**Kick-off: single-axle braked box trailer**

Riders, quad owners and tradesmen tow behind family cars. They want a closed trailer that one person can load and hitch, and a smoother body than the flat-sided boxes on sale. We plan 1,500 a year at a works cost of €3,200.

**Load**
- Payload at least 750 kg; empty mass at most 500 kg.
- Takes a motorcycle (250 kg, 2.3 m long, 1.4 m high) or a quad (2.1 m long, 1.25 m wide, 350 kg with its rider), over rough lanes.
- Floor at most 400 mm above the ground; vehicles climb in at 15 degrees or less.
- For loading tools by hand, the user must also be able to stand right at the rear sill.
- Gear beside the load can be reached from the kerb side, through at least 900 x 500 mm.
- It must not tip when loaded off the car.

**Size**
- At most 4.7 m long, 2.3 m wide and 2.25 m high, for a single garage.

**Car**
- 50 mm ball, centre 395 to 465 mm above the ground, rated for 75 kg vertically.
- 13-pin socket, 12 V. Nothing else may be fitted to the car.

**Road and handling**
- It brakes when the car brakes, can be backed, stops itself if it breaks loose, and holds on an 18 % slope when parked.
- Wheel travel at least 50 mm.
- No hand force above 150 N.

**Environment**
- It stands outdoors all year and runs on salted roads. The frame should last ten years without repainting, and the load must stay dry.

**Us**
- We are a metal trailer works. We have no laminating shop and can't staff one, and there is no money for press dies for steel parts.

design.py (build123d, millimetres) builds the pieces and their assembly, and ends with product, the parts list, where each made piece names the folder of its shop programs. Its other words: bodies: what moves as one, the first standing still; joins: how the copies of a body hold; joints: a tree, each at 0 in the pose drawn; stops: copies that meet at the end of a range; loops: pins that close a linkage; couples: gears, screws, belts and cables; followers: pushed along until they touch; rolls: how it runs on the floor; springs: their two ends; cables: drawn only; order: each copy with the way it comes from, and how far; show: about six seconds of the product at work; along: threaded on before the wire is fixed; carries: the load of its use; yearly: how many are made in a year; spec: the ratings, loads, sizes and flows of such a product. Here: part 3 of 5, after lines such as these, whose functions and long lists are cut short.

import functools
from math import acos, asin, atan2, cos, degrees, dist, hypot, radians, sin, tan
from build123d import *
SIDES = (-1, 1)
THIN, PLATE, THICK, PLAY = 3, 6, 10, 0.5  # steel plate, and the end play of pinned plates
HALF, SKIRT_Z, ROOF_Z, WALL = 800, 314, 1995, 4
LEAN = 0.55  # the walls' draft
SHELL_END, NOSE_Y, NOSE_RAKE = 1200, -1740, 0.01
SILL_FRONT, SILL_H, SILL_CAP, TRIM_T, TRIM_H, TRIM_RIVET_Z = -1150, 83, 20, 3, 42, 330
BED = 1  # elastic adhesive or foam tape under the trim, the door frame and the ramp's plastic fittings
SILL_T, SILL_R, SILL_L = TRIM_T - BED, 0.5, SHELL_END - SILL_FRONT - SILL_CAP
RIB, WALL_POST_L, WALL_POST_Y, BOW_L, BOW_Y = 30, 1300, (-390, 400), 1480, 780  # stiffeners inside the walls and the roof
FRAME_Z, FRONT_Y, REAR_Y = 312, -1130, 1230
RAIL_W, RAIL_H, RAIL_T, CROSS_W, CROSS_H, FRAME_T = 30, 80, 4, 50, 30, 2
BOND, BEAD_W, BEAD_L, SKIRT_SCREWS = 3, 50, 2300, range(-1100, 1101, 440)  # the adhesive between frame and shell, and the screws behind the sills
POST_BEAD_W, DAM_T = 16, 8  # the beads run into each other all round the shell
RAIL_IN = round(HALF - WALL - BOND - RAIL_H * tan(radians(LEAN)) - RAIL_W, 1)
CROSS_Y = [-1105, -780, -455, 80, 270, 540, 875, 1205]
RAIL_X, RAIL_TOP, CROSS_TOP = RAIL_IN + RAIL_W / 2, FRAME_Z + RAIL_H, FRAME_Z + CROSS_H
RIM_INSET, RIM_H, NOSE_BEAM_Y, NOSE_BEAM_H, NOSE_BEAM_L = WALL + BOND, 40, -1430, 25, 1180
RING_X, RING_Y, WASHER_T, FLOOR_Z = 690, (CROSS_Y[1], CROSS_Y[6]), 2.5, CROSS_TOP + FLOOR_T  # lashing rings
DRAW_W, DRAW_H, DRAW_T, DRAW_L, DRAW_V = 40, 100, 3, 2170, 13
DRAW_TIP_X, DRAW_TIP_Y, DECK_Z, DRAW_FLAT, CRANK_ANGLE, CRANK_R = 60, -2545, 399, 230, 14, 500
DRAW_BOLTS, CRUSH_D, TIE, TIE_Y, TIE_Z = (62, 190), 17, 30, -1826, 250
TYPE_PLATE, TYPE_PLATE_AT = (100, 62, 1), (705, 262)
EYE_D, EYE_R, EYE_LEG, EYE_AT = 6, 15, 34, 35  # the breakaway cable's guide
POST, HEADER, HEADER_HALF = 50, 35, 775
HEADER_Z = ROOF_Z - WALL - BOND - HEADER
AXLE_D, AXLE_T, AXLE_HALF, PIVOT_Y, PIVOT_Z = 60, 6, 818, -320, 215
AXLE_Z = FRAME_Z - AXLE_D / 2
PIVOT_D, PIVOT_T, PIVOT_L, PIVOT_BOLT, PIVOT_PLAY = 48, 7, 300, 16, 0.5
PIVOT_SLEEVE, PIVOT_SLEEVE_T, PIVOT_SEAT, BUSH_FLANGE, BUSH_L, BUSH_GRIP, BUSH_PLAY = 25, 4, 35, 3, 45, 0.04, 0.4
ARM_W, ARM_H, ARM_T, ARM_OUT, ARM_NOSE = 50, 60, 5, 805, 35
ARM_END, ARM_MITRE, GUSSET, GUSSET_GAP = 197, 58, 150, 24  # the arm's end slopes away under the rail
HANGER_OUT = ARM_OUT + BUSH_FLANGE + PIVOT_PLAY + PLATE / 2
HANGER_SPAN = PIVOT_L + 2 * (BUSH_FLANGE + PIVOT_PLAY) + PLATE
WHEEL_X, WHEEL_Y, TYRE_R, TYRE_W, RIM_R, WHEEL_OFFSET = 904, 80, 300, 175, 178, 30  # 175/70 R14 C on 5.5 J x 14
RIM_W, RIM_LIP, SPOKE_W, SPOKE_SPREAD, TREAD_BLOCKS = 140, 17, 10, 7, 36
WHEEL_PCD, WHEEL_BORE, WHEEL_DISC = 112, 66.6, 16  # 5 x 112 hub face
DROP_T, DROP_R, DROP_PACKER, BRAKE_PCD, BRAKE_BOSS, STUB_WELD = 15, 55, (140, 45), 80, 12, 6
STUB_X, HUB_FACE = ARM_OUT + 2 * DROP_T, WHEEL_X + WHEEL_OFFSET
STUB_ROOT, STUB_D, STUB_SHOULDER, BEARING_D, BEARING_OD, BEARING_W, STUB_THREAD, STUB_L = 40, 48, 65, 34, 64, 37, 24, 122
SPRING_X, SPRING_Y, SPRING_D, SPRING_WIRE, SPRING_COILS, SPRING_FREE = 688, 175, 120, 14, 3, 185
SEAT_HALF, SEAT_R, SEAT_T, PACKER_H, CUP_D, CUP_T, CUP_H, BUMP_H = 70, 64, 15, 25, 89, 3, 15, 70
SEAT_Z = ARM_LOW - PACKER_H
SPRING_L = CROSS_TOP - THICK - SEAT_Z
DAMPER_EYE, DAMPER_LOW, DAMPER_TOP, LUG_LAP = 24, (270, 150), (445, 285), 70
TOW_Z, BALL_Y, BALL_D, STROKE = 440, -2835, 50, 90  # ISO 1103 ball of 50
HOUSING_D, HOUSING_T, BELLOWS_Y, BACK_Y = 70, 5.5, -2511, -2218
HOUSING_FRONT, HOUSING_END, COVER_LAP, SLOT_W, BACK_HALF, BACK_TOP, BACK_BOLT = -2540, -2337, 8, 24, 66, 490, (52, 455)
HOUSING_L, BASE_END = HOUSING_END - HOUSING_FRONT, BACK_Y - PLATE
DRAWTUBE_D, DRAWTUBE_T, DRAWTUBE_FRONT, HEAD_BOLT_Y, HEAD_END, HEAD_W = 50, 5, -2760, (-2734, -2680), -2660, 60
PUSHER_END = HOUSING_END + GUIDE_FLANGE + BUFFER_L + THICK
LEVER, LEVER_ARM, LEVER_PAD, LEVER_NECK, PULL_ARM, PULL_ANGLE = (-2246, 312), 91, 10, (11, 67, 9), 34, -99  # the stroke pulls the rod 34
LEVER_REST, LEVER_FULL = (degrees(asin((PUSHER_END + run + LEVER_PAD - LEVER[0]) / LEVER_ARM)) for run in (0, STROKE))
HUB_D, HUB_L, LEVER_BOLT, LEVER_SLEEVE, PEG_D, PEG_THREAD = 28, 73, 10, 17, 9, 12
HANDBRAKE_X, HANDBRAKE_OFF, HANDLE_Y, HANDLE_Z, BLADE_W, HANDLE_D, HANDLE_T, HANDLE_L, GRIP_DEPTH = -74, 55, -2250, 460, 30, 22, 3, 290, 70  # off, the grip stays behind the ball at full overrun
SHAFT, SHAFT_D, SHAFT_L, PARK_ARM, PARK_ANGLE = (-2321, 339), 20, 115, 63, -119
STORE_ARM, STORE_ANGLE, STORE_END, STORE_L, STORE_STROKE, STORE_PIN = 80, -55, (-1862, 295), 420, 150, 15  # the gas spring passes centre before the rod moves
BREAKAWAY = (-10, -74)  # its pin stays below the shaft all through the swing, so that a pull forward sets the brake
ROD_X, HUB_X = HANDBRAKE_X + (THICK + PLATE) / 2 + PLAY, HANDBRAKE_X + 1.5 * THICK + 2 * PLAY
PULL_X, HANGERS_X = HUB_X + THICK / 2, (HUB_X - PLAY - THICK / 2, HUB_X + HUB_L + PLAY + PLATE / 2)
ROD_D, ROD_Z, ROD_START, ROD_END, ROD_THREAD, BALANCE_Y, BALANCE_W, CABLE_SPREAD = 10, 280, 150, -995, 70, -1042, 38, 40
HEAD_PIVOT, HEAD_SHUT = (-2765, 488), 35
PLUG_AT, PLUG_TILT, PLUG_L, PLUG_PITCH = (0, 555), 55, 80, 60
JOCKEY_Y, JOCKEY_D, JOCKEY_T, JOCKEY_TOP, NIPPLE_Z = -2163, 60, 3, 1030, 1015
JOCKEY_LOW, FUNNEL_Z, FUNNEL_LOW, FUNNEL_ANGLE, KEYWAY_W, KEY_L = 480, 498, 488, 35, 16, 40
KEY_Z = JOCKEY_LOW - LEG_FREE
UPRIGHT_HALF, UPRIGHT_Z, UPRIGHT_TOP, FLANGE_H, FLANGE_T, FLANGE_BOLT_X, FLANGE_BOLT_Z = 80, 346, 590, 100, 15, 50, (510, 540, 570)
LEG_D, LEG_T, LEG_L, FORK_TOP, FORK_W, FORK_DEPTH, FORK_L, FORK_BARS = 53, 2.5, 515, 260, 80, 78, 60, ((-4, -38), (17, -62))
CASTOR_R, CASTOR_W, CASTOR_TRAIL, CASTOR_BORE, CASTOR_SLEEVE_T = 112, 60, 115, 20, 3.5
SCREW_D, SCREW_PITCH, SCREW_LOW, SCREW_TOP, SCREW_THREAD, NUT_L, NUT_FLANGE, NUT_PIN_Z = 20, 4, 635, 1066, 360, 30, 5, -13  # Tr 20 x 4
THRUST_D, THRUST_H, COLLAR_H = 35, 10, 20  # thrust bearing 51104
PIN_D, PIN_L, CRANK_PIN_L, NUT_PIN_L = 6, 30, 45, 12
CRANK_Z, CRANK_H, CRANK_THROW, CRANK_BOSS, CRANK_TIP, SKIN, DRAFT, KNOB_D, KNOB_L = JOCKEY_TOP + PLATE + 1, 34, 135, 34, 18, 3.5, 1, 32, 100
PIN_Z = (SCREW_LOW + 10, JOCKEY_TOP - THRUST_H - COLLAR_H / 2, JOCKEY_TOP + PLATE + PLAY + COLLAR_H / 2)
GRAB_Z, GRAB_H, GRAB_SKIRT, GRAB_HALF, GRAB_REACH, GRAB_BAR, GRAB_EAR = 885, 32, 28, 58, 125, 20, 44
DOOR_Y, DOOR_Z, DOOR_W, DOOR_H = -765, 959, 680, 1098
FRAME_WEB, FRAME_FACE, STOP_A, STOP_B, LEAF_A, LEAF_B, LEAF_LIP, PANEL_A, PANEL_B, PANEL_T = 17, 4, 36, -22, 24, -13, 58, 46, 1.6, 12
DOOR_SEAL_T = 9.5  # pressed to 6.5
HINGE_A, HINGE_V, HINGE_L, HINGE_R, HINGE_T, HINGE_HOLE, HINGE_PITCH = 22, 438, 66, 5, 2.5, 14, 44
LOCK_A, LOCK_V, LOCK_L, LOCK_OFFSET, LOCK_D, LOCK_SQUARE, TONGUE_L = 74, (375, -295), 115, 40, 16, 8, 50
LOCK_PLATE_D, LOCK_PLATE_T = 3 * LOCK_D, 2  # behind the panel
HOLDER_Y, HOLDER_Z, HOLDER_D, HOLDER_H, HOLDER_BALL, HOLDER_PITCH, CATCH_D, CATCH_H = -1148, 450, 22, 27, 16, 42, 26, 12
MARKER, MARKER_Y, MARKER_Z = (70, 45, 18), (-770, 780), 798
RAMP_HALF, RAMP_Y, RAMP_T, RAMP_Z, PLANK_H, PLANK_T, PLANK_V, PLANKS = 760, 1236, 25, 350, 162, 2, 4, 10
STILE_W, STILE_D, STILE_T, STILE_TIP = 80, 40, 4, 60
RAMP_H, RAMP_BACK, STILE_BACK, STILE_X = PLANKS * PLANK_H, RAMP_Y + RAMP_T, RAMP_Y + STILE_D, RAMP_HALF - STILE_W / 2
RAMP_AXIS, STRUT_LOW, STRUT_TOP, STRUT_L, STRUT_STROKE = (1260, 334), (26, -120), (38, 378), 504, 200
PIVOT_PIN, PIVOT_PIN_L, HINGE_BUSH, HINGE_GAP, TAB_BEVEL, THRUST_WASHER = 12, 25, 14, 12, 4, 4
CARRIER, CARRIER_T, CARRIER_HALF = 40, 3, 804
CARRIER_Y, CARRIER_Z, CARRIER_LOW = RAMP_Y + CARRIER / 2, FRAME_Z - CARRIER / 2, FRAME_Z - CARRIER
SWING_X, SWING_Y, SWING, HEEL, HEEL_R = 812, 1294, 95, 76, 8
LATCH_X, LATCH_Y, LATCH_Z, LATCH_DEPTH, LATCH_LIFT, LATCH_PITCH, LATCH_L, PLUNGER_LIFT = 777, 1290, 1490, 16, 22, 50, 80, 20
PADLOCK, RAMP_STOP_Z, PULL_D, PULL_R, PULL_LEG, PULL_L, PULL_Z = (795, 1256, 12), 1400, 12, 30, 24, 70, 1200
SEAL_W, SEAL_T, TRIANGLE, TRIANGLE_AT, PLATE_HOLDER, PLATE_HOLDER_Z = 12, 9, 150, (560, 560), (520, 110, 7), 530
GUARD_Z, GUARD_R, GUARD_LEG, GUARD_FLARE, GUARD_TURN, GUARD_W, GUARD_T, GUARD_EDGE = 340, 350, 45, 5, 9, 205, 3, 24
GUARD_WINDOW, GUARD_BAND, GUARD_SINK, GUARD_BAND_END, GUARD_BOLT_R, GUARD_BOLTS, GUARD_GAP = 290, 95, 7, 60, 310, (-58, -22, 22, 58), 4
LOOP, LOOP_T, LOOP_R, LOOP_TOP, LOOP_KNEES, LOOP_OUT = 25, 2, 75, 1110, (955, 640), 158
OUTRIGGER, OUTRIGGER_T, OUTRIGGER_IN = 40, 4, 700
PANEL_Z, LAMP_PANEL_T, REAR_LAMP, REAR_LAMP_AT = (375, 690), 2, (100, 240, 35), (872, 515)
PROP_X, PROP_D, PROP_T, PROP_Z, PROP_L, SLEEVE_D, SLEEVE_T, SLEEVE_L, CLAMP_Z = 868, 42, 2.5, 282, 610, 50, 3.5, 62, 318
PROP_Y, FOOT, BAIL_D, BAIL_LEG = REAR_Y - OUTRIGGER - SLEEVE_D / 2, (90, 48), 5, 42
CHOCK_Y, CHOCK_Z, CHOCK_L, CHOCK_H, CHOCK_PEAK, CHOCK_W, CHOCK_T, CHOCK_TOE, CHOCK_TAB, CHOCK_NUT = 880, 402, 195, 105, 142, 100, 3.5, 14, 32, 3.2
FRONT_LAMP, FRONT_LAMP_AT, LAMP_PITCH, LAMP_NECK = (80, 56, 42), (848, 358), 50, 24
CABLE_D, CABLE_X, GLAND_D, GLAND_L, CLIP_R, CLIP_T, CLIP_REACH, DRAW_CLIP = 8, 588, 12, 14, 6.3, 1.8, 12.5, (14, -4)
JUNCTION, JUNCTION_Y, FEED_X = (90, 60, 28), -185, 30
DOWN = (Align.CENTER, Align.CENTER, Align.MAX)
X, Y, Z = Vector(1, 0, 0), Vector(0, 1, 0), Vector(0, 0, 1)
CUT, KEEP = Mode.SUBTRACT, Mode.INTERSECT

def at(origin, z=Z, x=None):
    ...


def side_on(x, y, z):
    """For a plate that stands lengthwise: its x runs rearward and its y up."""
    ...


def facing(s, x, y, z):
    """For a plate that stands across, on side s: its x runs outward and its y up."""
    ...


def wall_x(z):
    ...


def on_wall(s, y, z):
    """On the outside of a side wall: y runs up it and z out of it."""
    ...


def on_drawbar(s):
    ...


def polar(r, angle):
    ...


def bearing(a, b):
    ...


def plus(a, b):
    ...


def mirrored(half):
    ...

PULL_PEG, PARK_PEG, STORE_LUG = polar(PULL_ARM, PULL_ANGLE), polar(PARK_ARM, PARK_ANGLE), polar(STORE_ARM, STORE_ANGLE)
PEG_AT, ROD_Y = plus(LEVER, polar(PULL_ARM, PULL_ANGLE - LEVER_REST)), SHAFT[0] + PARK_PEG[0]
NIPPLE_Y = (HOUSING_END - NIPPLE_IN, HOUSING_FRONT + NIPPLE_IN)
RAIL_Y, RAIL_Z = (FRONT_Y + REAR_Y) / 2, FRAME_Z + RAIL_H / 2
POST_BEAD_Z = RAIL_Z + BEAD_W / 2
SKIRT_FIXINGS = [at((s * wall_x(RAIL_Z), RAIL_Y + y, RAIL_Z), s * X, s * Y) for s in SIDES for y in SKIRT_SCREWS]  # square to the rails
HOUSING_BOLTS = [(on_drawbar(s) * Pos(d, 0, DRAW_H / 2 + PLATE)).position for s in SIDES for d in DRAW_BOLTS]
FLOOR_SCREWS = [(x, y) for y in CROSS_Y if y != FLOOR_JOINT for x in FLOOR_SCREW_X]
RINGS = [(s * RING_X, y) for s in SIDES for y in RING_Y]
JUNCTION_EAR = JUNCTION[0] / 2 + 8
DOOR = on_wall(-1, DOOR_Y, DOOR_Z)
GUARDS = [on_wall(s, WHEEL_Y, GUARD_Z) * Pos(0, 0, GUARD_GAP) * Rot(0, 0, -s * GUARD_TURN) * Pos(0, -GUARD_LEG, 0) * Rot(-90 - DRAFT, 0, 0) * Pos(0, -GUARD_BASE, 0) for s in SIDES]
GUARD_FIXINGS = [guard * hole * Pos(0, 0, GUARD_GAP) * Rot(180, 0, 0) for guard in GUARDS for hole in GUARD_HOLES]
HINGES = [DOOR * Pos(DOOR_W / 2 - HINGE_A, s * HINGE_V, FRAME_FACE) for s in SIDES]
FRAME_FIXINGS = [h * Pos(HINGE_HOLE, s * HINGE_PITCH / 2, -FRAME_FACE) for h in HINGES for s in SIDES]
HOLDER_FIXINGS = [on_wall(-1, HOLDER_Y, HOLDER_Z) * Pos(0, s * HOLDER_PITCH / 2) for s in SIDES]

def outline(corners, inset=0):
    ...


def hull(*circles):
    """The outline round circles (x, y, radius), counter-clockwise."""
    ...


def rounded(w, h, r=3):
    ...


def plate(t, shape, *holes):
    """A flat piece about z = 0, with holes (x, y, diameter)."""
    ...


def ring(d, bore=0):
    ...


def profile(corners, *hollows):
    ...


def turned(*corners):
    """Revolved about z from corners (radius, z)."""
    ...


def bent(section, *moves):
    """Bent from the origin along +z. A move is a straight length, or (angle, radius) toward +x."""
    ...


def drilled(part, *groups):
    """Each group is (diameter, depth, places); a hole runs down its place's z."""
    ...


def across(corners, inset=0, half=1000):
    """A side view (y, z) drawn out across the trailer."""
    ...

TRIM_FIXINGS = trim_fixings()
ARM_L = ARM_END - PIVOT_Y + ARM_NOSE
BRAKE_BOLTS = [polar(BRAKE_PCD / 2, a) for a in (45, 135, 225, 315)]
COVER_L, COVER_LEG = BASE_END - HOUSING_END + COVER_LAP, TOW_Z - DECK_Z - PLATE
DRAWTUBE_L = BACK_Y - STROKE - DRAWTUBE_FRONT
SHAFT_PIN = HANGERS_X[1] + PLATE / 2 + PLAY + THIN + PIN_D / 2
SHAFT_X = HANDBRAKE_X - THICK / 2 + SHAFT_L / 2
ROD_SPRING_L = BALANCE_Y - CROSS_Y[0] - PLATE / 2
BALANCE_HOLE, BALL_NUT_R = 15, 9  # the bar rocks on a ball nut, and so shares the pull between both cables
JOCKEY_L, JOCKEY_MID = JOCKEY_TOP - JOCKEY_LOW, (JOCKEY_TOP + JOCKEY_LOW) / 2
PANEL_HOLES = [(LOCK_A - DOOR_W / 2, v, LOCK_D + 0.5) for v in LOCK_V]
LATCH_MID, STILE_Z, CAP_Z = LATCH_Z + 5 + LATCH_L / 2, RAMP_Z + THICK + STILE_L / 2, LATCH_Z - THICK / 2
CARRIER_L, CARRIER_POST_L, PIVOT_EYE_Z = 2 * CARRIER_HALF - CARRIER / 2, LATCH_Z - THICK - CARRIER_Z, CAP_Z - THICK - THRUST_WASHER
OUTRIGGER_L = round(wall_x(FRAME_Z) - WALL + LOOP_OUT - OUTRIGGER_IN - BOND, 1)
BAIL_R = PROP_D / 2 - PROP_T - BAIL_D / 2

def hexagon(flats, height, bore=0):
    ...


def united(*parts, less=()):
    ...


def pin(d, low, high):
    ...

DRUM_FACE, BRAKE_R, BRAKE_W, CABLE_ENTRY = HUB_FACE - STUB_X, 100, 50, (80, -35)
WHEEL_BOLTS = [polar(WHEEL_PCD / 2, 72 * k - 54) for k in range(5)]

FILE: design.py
def make_brake_drum():
    bore, spigot, web, mouth = STUB_D / 2 + 0.1, WHEEL_BORE / 2 - 0.05, DRUM_FACE - 12, DRUM_FACE - 12 - BRAKE_W - 6
    land = STUB_SHOULDER + 8.1, STUB_SHOULDER + BEARING_W - 8.1
    drum = turned((bore, STUB_SHOULDER + 1), (BEARING_OD / 2 + 8, STUB_SHOULDER + 1), (BEARING_OD / 2 + 10, web), (BRAKE_R, web), (BRAKE_R, mouth), (BRAKE_R + 10, mouth), (BRAKE_R + 8, DRUM_FACE, 8),
                  (spigot, DRUM_FACE), (spigot, DRUM_FACE + 14), (28, DRUM_FACE + 14), (28, DRUM_FACE + 2), (bore, DRUM_FACE + 2), (bore, land[1]), (bore - 3, land[1]), (bore - 3, land[0]), (bore, land[0]))
    return drilled(drum, (12, 12, [Pos(x, y, DRUM_FACE) for x, y in WHEEL_BOLTS]))


def make_hub_nut():
    return united(hexagon(32, 17), pin(44, 0, 4), less=[pin(STUB_THREAD, 0, 17)])


def make_hub_cap():
    return turned((27, 0), (28 + BUSH_GRIP, 0), (28 + BUSH_GRIP, 24, 6), (0, 24), (0, 23), (27, 23, 5))


def make_wheel():
    w, r, lip, face = RIM_W / 2, RIM_R, RIM_R + RIM_LIP, RIM_W / 2 + 8
    centre = [(WHEEL_BORE / 2, WHEEL_OFFSET), (66, WHEEL_OFFSET), (71, 52), (r - 12, 56)]
    barrel = [(r - 22, w - 28), (r - 22, -22), (r - 6, 18 - w), (r - 6, -face), (lip, -face), (lip, -w), (r, -w), (r, 20 - w), (r - 16, -20), (r - 16, w - 30), (r, w - 20), (r, w), (lip, w)]
    with BuildPart() as wheel:
        add(turned(*centre, *barrel, (lip, face), (70, face - 1), (WHEEL_BORE / 2, face - 6)))
        with BuildSketch(Plane.XY.offset(w - 19)):  # the windows between five twin spokes
            add(ring(2 * r - 10, 146))
            with Locations(*[Rot(0, 0, 72 * k - 90) * Pos(50, s * 13) * Rot(0, 0, s * SPOKE_SPREAD) for k in range(5) for s in SIDES]):
                Rectangle(r, SPOKE_W, align=(Align.MIN, Align.CENTER), mode=CUT)
        extrude(amount=face, mode=CUT)
        with Locations(*[(x, y, face) for x, y in WHEEL_BOLTS]):
            CounterBoreHole(6.5, 13, face - WHEEL_OFFSET - WHEEL_DISC, face)
    return wheel.part

def make_centre_cap():
    r, face = WHEEL_BORE / 2, RIM_W / 2 + 2
    return turned((r - 2, face - 8), (r, face - 8), (r, face), (r + 2, face + 0.4), (r + 2, face + 3, 2), (0, face + 4), (0, face + 2), (r - 2, face + 1))


def tyre(half, grooves, depth):
    """From half of its section (radius, z), which ends at the tread."""
    r = half[-1][0]
    tread = [c for z in grooves for c in ((r, z + depth / 2), (r - depth, z + depth / 2), (r - depth, z - depth / 2), (r, z - depth / 2))]
    return turned(*half, *tread, *[(c[0], -c[1], *c[2:]) for c in half[::-1]])


def make_tyre():
    w = TYRE_W / 2
    with BuildPart() as piece:
        add(tyre([(RIM_R, RIM_W / 2), (RIM_R + RIM_LIP, RIM_W / 2), (RIM_R + RIM_LIP + 4, w - 6), (TYRE_R - 62, w + 1, 150), (TYRE_R, w - 10, 20)], (42, 14, -14, -42), 6))
        with PolarLocations(TYRE_R, TREAD_BLOCKS, 5):
            with Locations(*[(0, 0, s * (w - 18)) for s in SIDES]):
                Box(24, 5, 32, mode=CUT)
    return piece.part


def make_castor_rim():
    bore, hub, w, r = CASTOR_BORE / 2 + 0.1, FORK_W / 2 - PLATE - 0.5, CASTOR_W / 2 - 4, CASTOR_R - 26
    half = [(bore, hub), (17, hub), (17, 14), (40, 10), (r - 16, 4), (r - 6, w - 4), (r - 4, w), (r, w)]
    return turned(*half, *[(a, -z) for a, z in half[::-1]])


def make_castor_tyre():
    return tyre([(CASTOR_R - 26, CASTOR_W / 2 - 4), (CASTOR_R - 20, CASTOR_W / 2), (CASTOR_R, CASTOR_W / 2, 10)], (12, 0, -12), 2)


def make_coupling_head():
    """About the ball's centre; its shank fits the 50 mm drawtube."""
    r, length, (ear_y, ear_z) = HEAD_W / 2, HEAD_END - BALL_Y, (HEAD_PIVOT[0] - BALL_Y, HEAD_PIVOT[1] - TOW_Z)
    with BuildPart() as head:
        with BuildSketch(Plane.XY.offset(-r + 2)):
            add(outline([(-r, length), (-r, -r - 4, r - 0.5), (r, -r - 4, r - 0.5), (r, length)]))
        extrude(amount=2 * r)
        fillet([e for e in head.edges().group_by(Axis.Z)[-1] if e.center().Y < length - 1], 20)
        add(Pos(0, -14, 4 - r) * plate(4, rounded(HEAD_W + 6, 66, 30)))
        add([side_on(s * 15.5, ear_y, ear_z) * plate(4, hull((0, 0, 10), (-16, -22, 4), (24, -22, 4))) for s in SIDES])
        add(side_on(0, ear_y, ear_z) * pin(8, -19, 19))
        Sphere(BALL_D / 2 + 0.1, mode=CUT)  # for the ISO 1103 ball
        add([pin(BALL_D + 0.2, -2 * r, 0), at((0, DRAWTUBE_FRONT - BALL_Y - 2, 0), Y) * pin(DRAWTUBE_D + 0.2, 0, length)], mode=CUT)
        with Locations(*[side_on(0, y - BALL_Y, 0) for y in HEAD_BOLT_Y]):
            Cylinder(6.1, HEAD_W, mode=CUT)
    return head.part


def make_coupling_handle():
    return united(Pos(0, 0, -8) * bent(rounded(22, 26, 7), 38, (60, 36), 76), less=[at((0, 0, 0), Y) * pin(8.2, -20, 20)])

def make_handbrake_grip():
    return united(bent(ring(HANDLE_D + 8), GRIP_DEPTH + 6, (28, 70), 46), less=[pin(HANDLE_D - 0.7, 0, GRIP_DEPTH)])


PLUG_PLACE = Pos(0, 0, 22) * Rot(90 - PLUG_TILT, 0, 0)


def make_plug_holder():
    base = Pos(0, 0, THIN / 2) * plate(THIN, rounded(PLUG_PITCH + 12, 56, 12), *[(s * PLUG_PITCH / 2, 0, 5.5) for s in SIDES])
    lid = PLUG_PLACE * at((0, 23.5, 28), Y) * pin(46, 0, 6)
    return united(base, lid, pin(44, 0, 14), PLUG_PLACE * pin(48, -8, 26), less=[PLUG_PLACE * pin(40, 4, 40), pin(80, -20, 0)])


def make_plug():
    # ISO 11446, 13 pins
    return turned((0, 4), (20, 4), (20, 27), (23, 27), (23, 48, 3), (15, 58), (13, PLUG_L - 14), (7, PLUG_L - 10), (7, PLUG_L), (0, PLUG_L))


def nipple(thread):
    return united(hexagon(7, 3), turned((0, -thread), (3, -thread), (3, 0), (2.4, 0), (2.4, 6), (3.25, 8), (2, 10.5), (0, 10.5)))


def make_nipple_cap():
    return turned((2.4, 4), (4, 4), (4, 10), (6.5, 11), (6.5, 14, 1), (0, 14), (0, 10.5), (2, 10.5), (3.25, 8), (2.4, 6))


def make_knob_spindle():
    return turned((0, -SKIN - 12), (4, -SKIN - 12), (4, 0), (9, 0), (9, 3), (5, 3), (5, KNOB_L - 12), (7, KNOB_L - 12), (7, KNOB_L - 9), (0, KNOB_L - 9))

def make_knob():
    r = KNOB_D / 2
    return turned((5.1, 3.2), (r - 3, 3.2), (r + 0.5, KNOB_L * 0.6, 400), (r - 1.5, KNOB_L, 4), (0, KNOB_L), (0, KNOB_L - 8), (7.2, KNOB_L - 8), (7.2, KNOB_L - 12.2), (5.1, KNOB_L - 12.2))


def make_star_knob():
    with BuildPart() as knob:
        add([pin(12, 0, 10), pin(32, 10, 21)])
        with PolarLocations(19, 7):
            Cylinder(5.5, 60, mode=CUT)
        add(pin(6, 0, 12), mode=CUT)
    return knob.part


def hinge_half(way, knuckles):
    """One leaf with its knuckles (from, to) along y; the fixed leaf carries the pin."""
    along = at((0, 0, HINGE_R), Y)
    leaf = Pos(way * 12.5, 0, HINGE_T / 2) * plate(HINGE_T, rounded(15, HINGE_L, 2), *[(way * (HINGE_HOLE - 12.5), s * HINGE_PITCH / 2, 4.1) for s in SIDES])
    webs = [Pos(way * 3, (a + b) / 2, HINGE_T / 2) * Box(6, b - a, HINGE_T) for a, b in knuckles]
    parts = [leaf, *webs, *[along * pin(2 * HINGE_R - 0.4, a, b) for a, b in knuckles]]
    return united(*parts, along * pin(5, -HINGE_L / 2, HINGE_L / 2)) if way > 0 else united(*parts, less=[along * pin(5.2, -HINGE_L, HINGE_L)])


LOCK_BACK = STOP_B - PANEL_B


def make_lock_barrel():
    return turned((6, LOCK_BACK + 0.3), (LOCK_D / 2, LOCK_BACK + 0.3), (LOCK_D / 2, 0), (12, 0), (12, 5, 1.5), (6, 5))


def make_lock_handle():
    lever = Pos(0, -LOCK_OFFSET, 15) * plate(10, rounded(18, LOCK_L, 6))
    square = Pos(0, 0, LOCK_BACK) * Box(LOCK_SQUARE, LOCK_SQUARE, THIN, align=DOWN)
    return united(lever, square, pin(17, 5.2, 10), pin(11.8, LOCK_BACK, 6), less=[pin(5, LOCK_BACK - THIN, LOCK_BACK + 10)])


def make_lock_tongue():
    # Its edges are ramped, to draw the door into its seal
    with BuildPart() as tongue:
        add(plate(THIN, outline([(-TONGUE_L, -12, 3), (12, -12, 9), (12, 12, 9), (-TONGUE_L, 12, 3)])))
        add(across([(-12, -THIN / 2), (12, -THIN / 2), (12, 0.3 - THIN / 2), (5, THIN / 2), (-5, THIN / 2), (-12, 0.3 - THIN / 2)]), mode=KEEP)
        Box(LOCK_SQUARE + 0.2, LOCK_SQUARE + 0.2, THIN, mode=CUT)
    return tongue.part


def spacer(d, bore, length):
    return turned((bore / 2, 0), (d / 2, 0), (d / 2, length), (bore / 2, length))


def make_door_seal():
    with BuildSketch() as shape:
        Rectangle(DOOR_W - 2 * LEAF_A - 2, DOOR_H - 2 * LEAF_A - 2)
        Rectangle(DOOR_W - 2 * STOP_A, DOOR_H - 2 * STOP_A, mode=CUT)
    return Pos(0, 0, DOOR_SEAL_T / 2) * plate(DOOR_SEAL_T, shape.sketch)


def make_ramp_seal():
    x, z = RAMP_HALF - 1, RAMP_Z + RAMP_H - 1
    return plate(SEAL_T, profile(*[mirrored([(x - inset, z - inset), (x - inset, CROSS_TOP + inset)]) for inset in (0, SEAL_W)]))


def make_door_holder():
    base = Pos(0, 0, THIN / 2) * plate(THIN, rounded(HOLDER_D, HOLDER_PITCH + 14, 9), *[(0, s * HOLDER_PITCH / 2, 4.1) for s in SIDES])
    return united(base, turned((0, 0), (8, 0), (8, 9), (4.5, 15), (4.5, HOLDER_H), (0, HOLDER_H)), Pos(0, 0, HOLDER_H) * Sphere(HOLDER_BALL / 2))


def make_door_catch():
    """A rubber socket whose lip snaps over the holder's ball."""
    return united(turned((0, 0), (CATCH_D / 2, 0), (CATCH_D / 2 - 2, CATCH_H + 4, 2), (0, CATCH_H + 4)), less=[Pos(0, 0, CATCH_H) * Sphere(HOLDER_BALL / 2)])


def casing(size, r, *screws):
    """A lamp or reflector on its back, with pilot holes for its screws."""
    with BuildPart() as piece:
        with BuildSketch():
            RectangleRounded(*size[:2], r)
        extrude(amount=size[2])
        fillet(piece.edges().group_by(Axis.Z)[-1], min(r, size[2]) / 2)
        for x, y in screws:
            add(Pos(x, y) * pin(3.2, 0, 14), mode=CUT)
    return piece.part


def make_side_reflector():
    return united(casing(MARKER, 5), less=[Pos(0, 0, MARKER[2]) * plate(2, rounded(MARKER[0] - 22, MARKER[1] - 16))])


FRONT_LAMP_SCREWS, REAR_LAMP_SCREWS, LENS_T = [(s * LAMP_PITCH / 2, 0) for s in SIDES], [(0, 0), (0, -LAMP_PITCH)], 24


def make_front_lamp():
    return united(casing((*FRONT_LAMP[:2], FRONT_LAMP[2] - LENS_T), 8, *FRONT_LAMP_SCREWS), pin(GLAND_D, -GLAND_L, 0))


def make_front_lens():
    return Pos(0, 0, FRONT_LAMP[2] - LENS_T) * casing((FRONT_LAMP[0] - 8, FRONT_LAMP[1] - 8, LENS_T), 8)


def triangle(t):
    return Pos(0, 0, t / 2) * plate(t, outline([(*polar(TRIANGLE / 3 ** 0.5, a), 4) for a in (90, 210, 330)]))


def make_junction_box():
    ears = plate(THIN, rounded(JUNCTION[0] + 30, 20, 6), *[(s * JUNCTION_EAR, 0, 4.5) for s in SIDES])
    glands = [at((x, 0, JUNCTION[2] / 2), s * Y) * pin(GLAND_D + 4, 0, JUNCTION[1] / 2 + GLAND_L) for s in SIDES for x in (-FEED_X, 0, FEED_X)]
    return united(casing(JUNCTION, 6), Pos(0, 0, THIN / 2) * ears, *glands)


def make_cable_clip():
    """The cable runs along y, and the rivet's hole is at the origin."""
    # Its band and its rubber liner are drawn as one
    loop = at((-CLIP_REACH, 0, CLIP_R), Y)
    legs = Pos(3 - CLIP_REACH / 2, 0, CLIP_T / 2) * plate(CLIP_T, rounded(CLIP_REACH + 6, 12), (CLIP_REACH / 2 - 3, 0, 5.3))
    return united(legs, loop * pin(2 * CLIP_R, -7.2, 7.2), less=[loop * pin(CABLE_D, -8, 8)])


LATCH_REACH, LATCH_BACK = LATCH_X - STILE_X, LATCH_Y - STILE_BACK


def make_latch_guide():
    """On the ramp's stile: x runs outward, y along the bolt."""
    base = Pos(LATCH_REACH / 2 - 3, 0, THIN / 2) * plate(THIN, rounded(LATCH_REACH + 24, LATCH_L, 4), *[(3 - LATCH_REACH / 2, s * LATCH_PITCH / 2, 4.9) for s in SIDES])
    barrel = at((LATCH_REACH, 0, LATCH_BACK), Y)
    return united(base, barrel * pin(24, -LATCH_L / 2, LATCH_L / 2), less=[barrel * pin(12.3, -LATCH_L, LATCH_L)])


def make_latch_bolt():
    return united(turned((0, 0), (3.5, 0), (6, 6), (0, 6)), Pos(0, 0, 6) * bent(ring(12), LATCH_L + LATCH_DEPTH + 6, (90, 14), 50))


def make_plunger_guide():
    return turned((6.1, 0), (12, 0), (12, 45, 2), (6.1, 45))


def make_plunger():
    tip = -THICK - THRUST_WASHER - PLUNGER_LIFT + 2
    return turned((0, tip), (2.5, tip), (6, tip + 10), (6, 45), (9, 45), (9, 56), (14, 62), (14, 72, 4), (0, 72))


def make_tube_plug():
    spigot = LOOP - 2 * LOOP_T + 2 * BUSH_GRIP  # over its ribs, as they lie folded in the tube
    return united(Pos(0, 0, -2) * plate(4, rounded(LOOP, LOOP)), Pos(0, 0, 6) * plate(12, rounded(spigot, spigot, 1.5)))


# ---- Where every copy lies
def both(place):
    return [place(s) for s in SIDES]


def behind(places, depth):
    """The nuts of screws at these places."""
    return [p * Pos(0, 0, -depth) * Rot(180, 0, 0) for p in places]


def aimed(x, a, b):
    """At a, in the side view, with its x toward b."""
    return side_on(x, *a) * Rot(0, 0, bearing(a, b))


def outward(s, x, y, z):
    return at((s * x, y, z), s * X, s * Y)


def round_door(*edges):
    return [DOOR * Rot(0, 0, a) * at((-(DOOR_H if a % 180 else DOOR_W) / 2, 0, 0), -Y, X) for a in edges]


PIVOT, STORE_EYE = (PIVOT_Y, PIVOT_Z), plus(SHAFT, STORE_LUG)
STRUT_FOOT, STRUT_HEAD = plus(RAMP_AXIS, STRUT_LOW), plus(RAMP_AXIS, STRUT_TOP)
DAMPER_X, STORE_X, STRUT_X = RAIL_IN + DAMPER_EYE / 2, HANDBRAKE_X - (THICK + STORE_PIN) / 2, STILE_X - THICK - PLAY
ARM_X, GUSSET_Y, LUG_Z = ARM_OUT - ARM_W / 2, PIVOT_Y + (PIVOT_D ** 2 - GUSSET_GAP ** 2) ** 0.5 / 2, CARRIER_LOW + THRUST_WASHER + THICK / 2
BALL_AT = (DOOR_Y - DOOR_W / 2 + HINGE_A - HOLDER_Y, HOLDER_H - FRAME_FACE - HINGE_R)  # the door holder's ball, from the hinges' axis
CATCH_AT = ((hypot(*BALL_AT) ** 2 - (CATCH_H - HINGE_R) ** 2) ** 0.5, CATCH_H - HINGE_R)
CABLE_EYE = on_drawbar(-1) * at((EYE_AT, -EYE_R, -DRAW_H / 2), -Z, Y)
BALL_NUT_Y = BALANCE_Y + THICK + (BALL_NUT_R ** 2 - BALANCE_HOLE ** 2 / 4) ** 0.5
POST_Z = (RAIL_TOP + HEADER_Z) / 2
CASTOR_Y, LEG_TOP = JOCKEY_Y + CASTOR_TRAIL, FORK_TOP + LEG_L
HUBS, WHEELS = (both(lambda s: outward(s, x, WHEEL_Y, TYRE_R)) for x in (STUB_X, WHEEL_X))
SILLS = both(lambda s: on_wall(s, SHELL_END - SILL_L / 2, SKIRT_Z + SILL_H / 2) * at((0, 0, 0), -X, Z))
WALL_RIBS = [on_wall(s, y, RAIL_TOP + BOND + WALL_POST_L / 2) * at((0, 0, -WALL), Y, X) for s in SIDES for y in WALL_POST_Y]
LOCKS = [DOOR * Pos(x, y, PANEL_B) for x, y, _ in PANEL_HOLES]
LOOPS = both(lambda s: on_wall(s, REAR_Y - LOOP / 2, LOOP_TOP) * at((0, 0, LOOP / 2 - WALL - BOND), -Y, Z))
CHOCK_PLACES = both(lambda s: on_wall(s, CHOCK_Y, CHOCK_Z) * at((0, 0, 0), -X, Z))
FRONT_LAMPS = both(lambda s: facing(1, s * FRONT_LAMP_AT[0], FRONT_Y, FRONT_LAMP_AT[1]))
REAR_LAMPS = both(lambda s: facing(-1, -s * REAR_LAMP_AT[0], REAR_Y + LAMP_PANEL_T, REAR_LAMP_AT[1]))
LATCHES = both(lambda s: at((s * STILE_X, STILE_BACK, LATCH_MID), Y, s * X))
TRIANGLES = both(lambda s: facing(-1, -s * TRIANGLE_AT[0], RAMP_BACK, TRIANGLE_AT[1]))
PLUG_HOLDER = facing(1, PLUG_AT[0], BACK_Y, PLUG_AT[1])
FLOOR_CLIPS = [at((s * (CABLE_X + CLIP_REACH), y, FRAME_Z), -Z, s * X) for s in SIDES for y in CROSS_Y[1:7]]
DRAW_CLIPS = both(lambda s: on_drawbar(s) * at((*DRAW_CLIP, DRAW_T - DRAW_H / 2), Z, -Y))  # inside the arms' mouths


def jockey(z):
    return Pos(0, JOCKEY_Y, z)


AT = {
    "Side rail": both(lambda s: facing(s, RAIL_X, RAIL_Y, RAIL_Z)),
    "Crossmember": [side_on(0, y, FRAME_Z + CROSS_H / 2) for y in CROSS_Y],
    "Nose rim": [Pos(0, 0, FRAME_Z)],
    "Nose plate": [Pos(0, 0, FRAME_Z + NOSE_BEAM_H)],
    "Nose beam": [side_on(0, NOSE_BEAM_Y, FRAME_Z + NOSE_BEAM_H / 2)],
    "Drawbar arm": both(lambda s: on_drawbar(s) * at((0, 0, 0), X, -Z)),
    "Crush tube": [Pos(p.X, p.Y, DECK_Z - (DRAW_H + DRAW_T) / 2) for p in HOUSING_BOLTS],
    "Drawbar tie": [side_on(0, TIE_Y, TIE_Z)],
    "Tie lug": [side_on(STORE_X - (STORE_PIN + THICK) / 2, *STORE_END)],
    "Cable eye": [CABLE_EYE],
    "Upright": [facing(1, 0, BACK_Y + THICK / 2, 0)],
    "Cable bracket": [facing(1, ROD_X, y, ROD_Z) for y in (*CROSS_Y[:2], NOSE_Y + RIM_INSET + THIN / 2)],
    "Axle tube": [side_on(0, PIVOT_Y, AXLE_Z)],
    "Axle saddle": both(lambda s: side_on(s * (RAIL_IN - PLATE / 2), PIVOT_Y, AXLE_Z)),
    "Hanger": [side_on(s * x, *PIVOT) for s in SIDES for x in (HANGER_OUT - HANGER_SPAN, HANGER_OUT)],
    "Upper seat": both(lambda s: Pos(s * SPRING_X, SPRING_Y, CROSS_TOP - THICK / 2)),
    "Bump post": both(lambda s: facing(1, s * SPRING_X, SPRING_Y, CROSS_TOP - THICK - ARM_H / 2)),
    "Spring cup": [Pos(s * SPRING_X, SPRING_Y, z) for z in (SEAT_Z + SPRING_L - CUP_H / 2, SEAT_Z + CUP_H / 2) for s in SIDES],
    "Rail lug": both(lambda s: side_on(s * (RAIL_IN - PLATE / 2), *DAMPER_TOP)),
    "Rear post": both(lambda s: at((s * (wall_x(POST_Z) - WALL - BOND - POST / 2), REAR_Y - POST / 2, POST_Z), Z, s * X) * Rot(0, -LEAN, 0)),
    "Corner plate": both(lambda s: facing(s, RAIL_IN - (POST - RAIL_W) / 2, REAR_Y - THIN / 2, (RAIL_TOP + FLOOR_Z + PLAY) / 2)),
    "Header": [at((0, REAR_Y - HEADER / 2, HEADER_Z + HEADER / 2), X, Z)],
    "Outrigger": both(lambda s: side_on(s * (OUTRIGGER_IN + OUTRIGGER_L / 2), REAR_Y - OUTRIGGER / 2, FRAME_Z - OUTRIGGER / 2)),
    "Lamp guard": LOOPS,
    "Lamp panel": both(lambda s: facing(s, 0, REAR_Y + LAMP_PANEL_T / 2, 0)),
    "Lamp bracket": both(lambda s: facing(s, 0, FRONT_Y + PLATE / 2, 0)),

    "Prop sleeve": both(lambda s: Pos(s * PROP_X, PROP_Y, PROP_Z + SLEEVE_L / 2)),
    "Sleeve gusset": both(lambda s: side_on(s * PROP_X, REAR_Y - OUTRIGGER, FRAME_Z)),
    "Weld nut": both(lambda s: facing(1, s * PROP_X, PROP_Y - SLEEVE_D / 2, CLAMP_Z)),
    "Latch eye": [at((0, 0, CAP_Z), -Z, -X)],
    "Pivot eye": [Pos(0, 0, PIVOT_EYE_Z)],
    "Carrier stop": [facing(1, -STILE_X - CARRIER, (REAR_Y + RAMP_Y) / 2, CARRIER_Z)],
    "Carrier bracket": both(lambda s: Pos(s * SWING_X, SWING_Y, CARRIER_LOW - THICK / 2)),

    "Trailing arm": both(lambda s: at((s * ARM_X, ARM_END - ARM_L / 2, PIVOT_Z), Y, Z)),
    "Arm cap": both(lambda s: at((s * ARM_X, ARM_END, PIVOT_Z), (0, *polar(1, ARM_MITRE)), -X) * Pos(0, 0, THIN / 2)),
    "Arm gusset": [at((s * (ARM_OUT - ARM_W), GUSSET_Y, PIVOT_Z + k * (GUSSET_GAP + PLATE) / 2), -s * Z, -s * X) for s in SIDES for k in SIDES],

    "Pivot tube": both(lambda s: outward(s, ARM_OUT - PIVOT_L / 2, *PIVOT)),
    "Drop packer": both(lambda s: side_on(s * (ARM_OUT + DROP_T / 2), WHEEL_Y, PIVOT_Z)),
    "Drop plate": both(lambda s: side_on(s * (STUB_X - DROP_T / 2), WHEEL_Y, TYRE_R)),
    "Stub axle": HUBS,
    "Lower seat": both(lambda s: at((s * SPRING_X, SPRING_Y, SEAT_Z - SEAT_T / 2), Z, s * X)),
    "Seat packer": both(lambda s: at((s * ARM_X, SPRING_Y, SEAT_Z + PACKER_H / 2), Y, X)),
    "Arm lug": [side_on(s * (DAMPER_X + k * ((DAMPER_EYE + PLATE) / 2 + PLAY)), *DAMPER_LOW) for s in SIDES for k in SIDES],
    "Pivot bush": [p for s in SIDES for p in (outward(s, ARM_OUT, *PIVOT), outward(-s, PIVOT_L - ARM_OUT, *PIVOT))],
    "Pivot sleeve": both(lambda s: outward(s, ARM_OUT - PIVOT_L / 2, *PIVOT)),
    "Pivot bolt": both(lambda s: outward(s, HANGER_OUT + PLATE / 2, *PIVOT)),
    "Bump stop": both(lambda s: Pos(s * SPRING_X, SPRING_Y, SEAT_Z)),
    "Coil spring": both(lambda s: Pos(s * SPRING_X, SPRING_Y, SEAT_Z)),
    "Damper": both(lambda s: aimed(s * DAMPER_X, DAMPER_LOW, DAMPER_TOP)),
    "Damper rod": both(lambda s: aimed(s * DAMPER_X, DAMPER_TOP, DAMPER_LOW)),
    "Damper bolt": [outward(s, RAIL_IN + DAMPER_EYE + lug, *eye) for eye, lug in ((DAMPER_TOP, 0), (DAMPER_LOW, PLAY + PLATE)) for s in SIDES],
    "Damper nut": [outward(-s, PLATE + PLAY - RAIL_IN, *eye) for eye in (DAMPER_TOP, DAMPER_LOW) for s in SIDES],
    "Wheel brake": HUBS,
    "Brake bolt": [hub * Pos(x, y, BRAKE_BOSS) for hub in HUBS for x, y in BRAKE_BOLTS],
    "Hub bearing": HUBS,
    "Brake drum": HUBS,
    "Hub nut": [hub * Pos(0, 0, STUB_SHOULDER + BEARING_W) for hub in HUBS],
    "Hub cap": [hub * Pos(0, 0, DRUM_FACE + 2) for hub in HUBS],
    "Wheel": WHEELS,
    "Tyre": WHEELS,
    "Centre cap": WHEELS,
    "Wheel bolt": [wheel * Pos(x, y, WHEEL_OFFSET + WHEEL_DISC) for wheel in WHEELS for x, y in WHEEL_BOLTS],

    "Housing base": [Pos(0, 0, DECK_Z + PLATE / 2)],
    "Housing tube": [at((0, HOUSING_FRONT + HOUSING_L / 2, TOW_Z), Y, Z)],
    "Housing cover": [Pos(-(HOUSING_D + THIN) / 2, BASE_END - COVER_L / 2, TOW_Z - COVER_LEG)],
    "Back plate": [facing(1, 0, BACK_Y - PLATE / 2, 0)],
    "Back bolt": both(lambda s: facing(1, s * BACK_BOLT[0], BASE_END, BACK_BOLT[1])),
    "Handbrake hanger": [side_on(HANGERS_X[0], *LEVER)],
    "Lever hanger": [side_on(HANGERS_X[1], *LEVER)],
    "Guide bush": [at((0, HOUSING_END, TOW_Z), Y, Z), at((0, HOUSING_FRONT, TOW_Z), -Y, Z)],
    "Bush nipple": [Pos(0, y, TOW_Z + HOUSING_D / 2) for y in NIPPLE_Y],
    "Nipple cap": [Pos(0, y, TOW_Z + HOUSING_D / 2) for y in NIPPLE_Y],
    "Drawtube": [at((0, DRAWTUBE_FRONT + DRAWTUBE_L / 2, TOW_Z), Y, X)],
    "Pusher": [facing(1, 0, PUSHER_END - THICK / 2, TOW_Z)],
    "Buffer": [facing(1, 0, PUSHER_END - THICK, TOW_Z)],
    "Overrun damper": [side_on(0, HEAD_BOLT_Y[1], TOW_Z)],
    "Overrun damper rod": [facing(1, 0, BACK_Y, TOW_Z)],
    "Bellows": [facing(1, 0, BELLOWS_Y, TOW_Z)],
    "Coupling head": [Pos(0, BALL_Y, TOW_Z)],
    "Coupling handle": [at((0, *HEAD_PIVOT), Z, Y)],
    "Head bolt": [outward(-1, HEAD_W / 2, y, TOW_Z) for y in HEAD_BOLT_Y],
    "Overrun lever": [side_on(0, *LEVER) * Rot(0, 0, -LEVER_REST)],
    "Lever sleeve": [side_on(HUB_X + HUB_L / 2, *LEVER)],
    "Peg screw": [side_on(PULL_X + THICK / 2, *PEG_AT)],
    "Handbrake lever": [side_on(HANDBRAKE_X, *SHAFT)],
    "Handbrake shaft": [side_on(SHAFT_X, *SHAFT)],
    "Shaft washer": [side_on(SHAFT_PIN - PIN_D / 2 - THIN, *SHAFT)],
    "Shaft pin": [Pos(SHAFT_PIN, SHAFT[0], SHAFT[1] - PIN_L / 2)],
    "Handbrake peg": [outward(-1, THICK / 2 - HANDBRAKE_X, *plus(SHAFT, PARK_PEG))],
    "Handbrake tube": [Pos(HANDBRAKE_X, HANDLE_Y, HANDLE_Z + HANDLE_L / 2)],
    "Handbrake grip": [at((HANDBRAKE_X, HANDLE_Y, HANDLE_Z + HANDLE_L - GRIP_DEPTH), Z, -Y)],
    "Lever bolt": [side_on(HANGERS_X[1] + PLATE / 2, *LEVER)],
    "Housing bolt": [Pos(p) for p in HOUSING_BOLTS],
    "Rod hook": [side_on(ROD_X, ROD_Y, ROD_Z)],
    "Brake rod": [at((ROD_X, ROD_Y + ROD_START, ROD_Z), Y)],
    "Rod spring": [at((ROD_X, BALANCE_Y - ROD_SPRING_L, ROD_Z), Y)],
    "Balance bar": [at((ROD_X, BALANCE_Y + THICK / 2, ROD_Z), Y, X)],
    "Ball nut": [at((ROD_X, BALL_NUT_Y, ROD_Z), Y)],
    "Balance nut": [at((ROD_X, BALL_NUT_Y + PLATE, ROD_Z), Y)],
    "Handbrake strut": [aimed(STORE_X, STORE_END, STORE_EYE)],
    "Handbrake strut rod": [aimed(STORE_X, STORE_EYE, STORE_END)],
    "Strut pin": [side_on(STORE_X + STORE_PIN / 2, *STORE_END), *[outward(-1, STORE_PIN / 2 - STORE_X, *plus(SHAFT, eye)) for eye in (STORE_LUG, BREAKAWAY)]],
    "Plug holder": [PLUG_HOLDER],
    "Holder screw": both(lambda s: PLUG_HOLDER * Pos(s * PLUG_PITCH / 2, 0, THIN)),
    "Plug": [PLUG_HOLDER * PLUG_PLACE],

    "Jockey tube": [jockey(JOCKEY_MID)],
    "Jockey flange": [facing(1, 0, JOCKEY_Y - (JOCKEY_D + FLANGE_T) / 2, FLANGE_BOLT_Z[1])],
    "Jockey cap": [jockey(JOCKEY_TOP + PLATE / 2)],
    "Jockey bolt": [facing(1, s * FLANGE_BOLT_X, BACK_Y, z) for s in SIDES for z in FLANGE_BOLT_Z],
    "Grease nipple": [outward(-1, JOCKEY_D / 2, JOCKEY_Y, NIPPLE_Z)],
    "Lift screw": [jockey(SCREW_LOW)],
    "Lift nut": [jockey(LEG_TOP)],
    "Thrust collar": [jockey(z - COLLAR_H / 2) for z in PIN_Z[1:]],
    "Thrust bearing": [jockey(JOCKEY_TOP - k * THRUST_H / 4) for k in (3, 1)],
    "Spring pin": [at((0, JOCKEY_Y - PIN_L / 2, z), Y) for z in PIN_Z[:2]],
    "Crank pin": [at((0, JOCKEY_Y - CRANK_PIN_L / 2, PIN_Z[2]), Y)],
    "Nut pin": both(lambda s: at((0, JOCKEY_Y + s * (LEG_D / 2 - PLAY - NUT_PIN_L), LEG_TOP + NUT_PIN_Z), s * Y)),
    "Jockey leg": [jockey(FORK_TOP + LEG_L / 2)],
    "Leg key": [side_on((LEG_D + PLATE) / 2, JOCKEY_Y, KEY_Z - KEY_L / 2)],
    "Fork crown": [jockey(FORK_TOP)],
    "Fork arm": both(lambda s: side_on(s * (FORK_W - PLATE) / 2, JOCKEY_Y, FORK_TOP)),
    "Fork bar": [side_on(0, JOCKEY_Y + y, FORK_TOP + z) for y, z in FORK_BARS],
    "Castor sleeve": [side_on(0, CASTOR_Y, CASTOR_R)],
    "Castor rim": [side_on(0, CASTOR_Y, CASTOR_R)],
    "Castor tyre": [side_on(0, CASTOR_Y, CASTOR_R)],
    "Castor bolt": [outward(-1, FORK_W / 2, CASTOR_Y, CASTOR_R)],
    "Crank": [jockey(CRANK_Z)],
    "Knob spindle": [jockey(CRANK_Z + CRANK_H) * Pos(CRANK_THROW, 0)],
    "Knob": [jockey(CRANK_Z + CRANK_H) * Pos(CRANK_THROW, 0)],
    "Grab handle": [jockey(GRAB_Z)],
    "Grab bolt": [side_on(6, JOCKEY_Y + GRAB_EAR, GRAB_Z)],

    "Front floor": [Pos(0, 0, FLOOR_Z)],
    "Rear floor": [Pos(0, 0, FLOOR_Z)],
    "Wheel board": [side_on(0, 0, FLOOR_Z)],
    "Floor screw": [Pos(*p, FLOOR_Z) for p in FLOOR_SCREWS],
    "Lashing ring": [at((x, y, FLOOR_Z), Z, (x, 0, 0)) for x, y in RINGS],
    "Ring bolt": [Pos(*p, FLOOR_Z + THIN) for p in RINGS],
    "Ring spacer": [at((*p, CROSS_TOP - FRAME_T), -Z) for p in RINGS],
    "Ring washer": [at((*p, FRAME_Z), -Z) for p in RINGS],
    "Shell": [Pos()],
    "Rail bead": both(lambda s: facing(s, RAIL_IN + RAIL_W, RAIL_Y, RAIL_Z)),
    "Post bead": both(lambda s: on_wall(s, SHELL_END - POST_BEAD_W / 2, (POST_BEAD_Z + HEADER_Z) / 2) * Pos(0, 0, -WALL - BOND / 2)),
    "Header bead": [facing(1, 0, REAR_Y - HEADER / 2, 0)],
    "Nose bead": [Pos(0, 0, SKIRT_Z)],
    "Skirt screw": SKIRT_FIXINGS,
    "Wall bead": [p * Pos(0, BOND / 2) for p in WALL_RIBS],
    "Wall post": [p * Pos(0, BOND + RIB / 2) for p in WALL_RIBS],
    "Bow bead": [side_on(0, BOW_Y, ROOF_Z - WALL - BOND / 2)],
    "Roof bow": [side_on(0, BOW_Y, ROOF_Z - WALL - BOND - RIB / 2)],
    "Nose trim": [Pos(0, 0, SKIRT_Z)],
    "Trim rivet": [p * Pos(0, 0, TRIM_T) for p in TRIM_FIXINGS],
    "Sill bead": [p * Pos(BED / 2, 0) for p in SILLS],
    "Sill": [p * Pos(BED + SILL_T / 2, 0) for p in SILLS],
    "Sill cap": both(lambda s: on_wall(s, SILL_FRONT + SILL_CAP / 2, SKIRT_Z + SILL_H / 2) * at((0, 0, (TRIM_T + 1) / 2), Y, X)),
    "Type plate": [on_drawbar(-1) * at((TYPE_PLATE_AT[0], (DRAW_W + TYPE_PLATE[2]) / 2, TYPE_PLATE_AT[1] - DECK_Z + DRAW_H / 2), Y, X)],

    "Frame bead": [DOOR * Pos(0, 0, BED / 2)],
    "Frame rail": round_door(90, 270),
    "Lock jamb": round_door(0),
    "Hinge jamb": round_door(180),
    "Leaf rail": round_door(90, 270),
    "Lock stile": round_door(0),
    "Hinge stile": round_door(180),
    "Door panel": [DOOR * Pos(0, 0, PANEL_B - PANEL_T / 2 - 0.1)],
    "Door seal": [DOOR * Pos(0, 0, STOP_B + 2.5)],
    "Drip strip": [DOOR * at((0, DOOR_H / 2, 0), -X, Z)],
    "Hinge": HINGES,
    "Hinge leaf": HINGES,
    "Frame rivet": [p * Pos(0, 0, FRAME_FACE + HINGE_T) for p in FRAME_FIXINGS],
    "Leaf rivet": [p * Pos(-2 * HINGE_HOLE, 0, FRAME_FACE + HINGE_T) for p in FRAME_FIXINGS],
    "Lock barrel": LOCKS,
    "Lock handle": LOCKS,

    "Lock tongue": [p * Pos(0, 0, LOCK_BACK - THIN / 2) for p in LOCKS],
    "Tongue screw": behind(LOCKS, THIN - LOCK_BACK),
    "Lock plate": behind(LOCKS, PANEL_T + 0.1 + LOCK_PLATE_T / 2),
    "Lock nut": behind(LOCKS, PANEL_T + 0.1 + LOCK_PLATE_T),
    "Door holder": [on_wall(-1, HOLDER_Y, HOLDER_Z)],
    "Door catch": [on_wall(-1, HOLDER_Y + BALL_AT[0] + CATCH_AT[0], HOLDER_Z) * Pos(0, 0, FRAME_FACE)],
    "Holder rivet": [p * Pos(0, 0, THIN) for p in HOLDER_FIXINGS],
    "Side reflector": [on_wall(s, y, MARKER_Z) * Pos(0, 0, PANEL_B - 0.1 if (s, y) == (-1, MARKER_Y[0]) else 0) for s in SIDES for y in MARKER_Y],

    "Carrier": [at((CARRIER_L / 2 - CARRIER_HALF, CARRIER_Y, CARRIER_Z), X, Z)],
    "Carrier post": [Pos(CARRIER_HALF - CARRIER / 2, CARRIER_Y, CARRIER_Z + CARRIER_POST_L / 2)],
    "Carrier cap": [Pos(SWING_X, SWING_Y, CAP_Z)],
    "Carrier lug": [Pos(SWING_X, SWING_Y, LUG_Z)],
    "Plunger lug": [at((-SWING_X, SWING_Y, LUG_Z), -Z, -X)],

    "Hinge lug": [side_on(s * STILE_X + k * (HINGE_GAP + PLATE) / 2, *RAMP_AXIS) for s in SIDES for k in SIDES],
    "Strut arm": both(lambda s: side_on(s * STILE_X, *STRUT_FOOT)),
    "Swing bolt": [Pos(SWING_X, SWING_Y, z + THICK / 2) for z in (LUG_Z, CAP_Z)],
    "Thrust washer": [Pos(SWING_X, SWING_Y, z - THICK / 2 - THRUST_WASHER) for z in (LUG_Z, CAP_Z)],
    "Plunger guide": [Pos(-SWING_X, SWING_Y, LUG_Z + THICK / 2)],
    "Plunger": [Pos(-SWING_X, SWING_Y, LUG_Z + THICK / 2)],
    "Ramp plank": [side_on(0, RAMP_Y, RAMP_Z + k * PLANK_H) for k in range(PLANKS)],
    "Ramp stile": both(lambda s: at((s * STILE_X, RAMP_Y + STILE_D / 2, STILE_Z), Z, Y)),
    "Stile foot": both(lambda s: Pos(s * STILE_X, RAMP_Y + STILE_D / 2, RAMP_Z + THICK / 2)),
    "Hinge tab": both(lambda s: side_on(s * STILE_X, *RAMP_AXIS)),
    "Hinge bush": both(lambda s: outward(s, STILE_X - THICK / 2, *RAMP_AXIS)),
    "Strut tab": both(lambda s: side_on(s * STILE_X, *STRUT_HEAD)),
    "Ramp stop": [facing(-1, -RAMP_HALF, STILE_BACK + PLATE / 2, RAMP_STOP_Z)],
    "Hasp": [at((0, 0, LATCH_Z - THICK - 2 - PLATE / 2), -Z, -X)],
    "Ramp handle": both(lambda s: at((s * STILE_X, STILE_BACK, PULL_Z), Y, Z)),
    "Ramp bolt": both(lambda s: outward(-s, HINGE_GAP / 2 + PLATE - STILE_X, *RAMP_AXIS)),
    "Ramp strut": both(lambda s: aimed(s * STRUT_X, STRUT_HEAD, STRUT_FOOT)),
    "Ramp strut rod": both(lambda s: aimed(s * STRUT_X, STRUT_FOOT, STRUT_HEAD)),
    "Strut bolt": [outward(s, STILE_X + THICK / 2, *eye) for eye in (STRUT_FOOT, STRUT_HEAD) for s in SIDES],
    "Latch guide": LATCHES,
    "Latch bolt": both(lambda s: at((s * LATCH_X, LATCH_Y, LATCH_Z - LATCH_DEPTH), Z, -s * X)),
    "Latch rivet": [p * Pos(0, k * LATCH_PITCH / 2, THIN) for p in LATCHES for k in SIDES],
    "Ramp seal": [facing(1, 0, REAR_Y + SEAL_T / 2, 0)],
    "Triangle tape": TRIANGLES,
    "Triangle": [p * Pos(0, 0, BED) for p in TRIANGLES],
    "Holder tape": [facing(-1, 0, RAMP_BACK + BED / 2, PLATE_HOLDER_Z)],
    "Plate holder": [facing(-1, 0, RAMP_BACK + BED, PLATE_HOLDER_Z)],

    "Mudguard": GUARDS,
    "Spacer": GUARD_FIXINGS,
    "Mudguard bolt": [p * Pos(0, 0, GUARD_GAP + GUARD_T) for p in GUARD_FIXINGS],
    "Mudguard nut": behind(GUARD_FIXINGS, WALL),
    "Tube plug": LOOPS,
    "Prop": both(lambda s: Pos(s * PROP_X, PROP_Y, PROP_Z + PROP_L / 2)),
    "Prop foot": both(lambda s: Pos(s * PROP_X, PROP_Y, PROP_Z - THIN / 2)),
    "Prop bail": both(lambda s: Pos(s * PROP_X - BAIL_R, PROP_Y, PROP_Z + PROP_L - BAIL_LEG / 2)),
    "Clamp screw": both(lambda s: at((s * PROP_X, PROP_Y - PROP_D / 2, CLAMP_Z), -Y, -Z)),
    "Chock holder": CHOCK_PLACES,
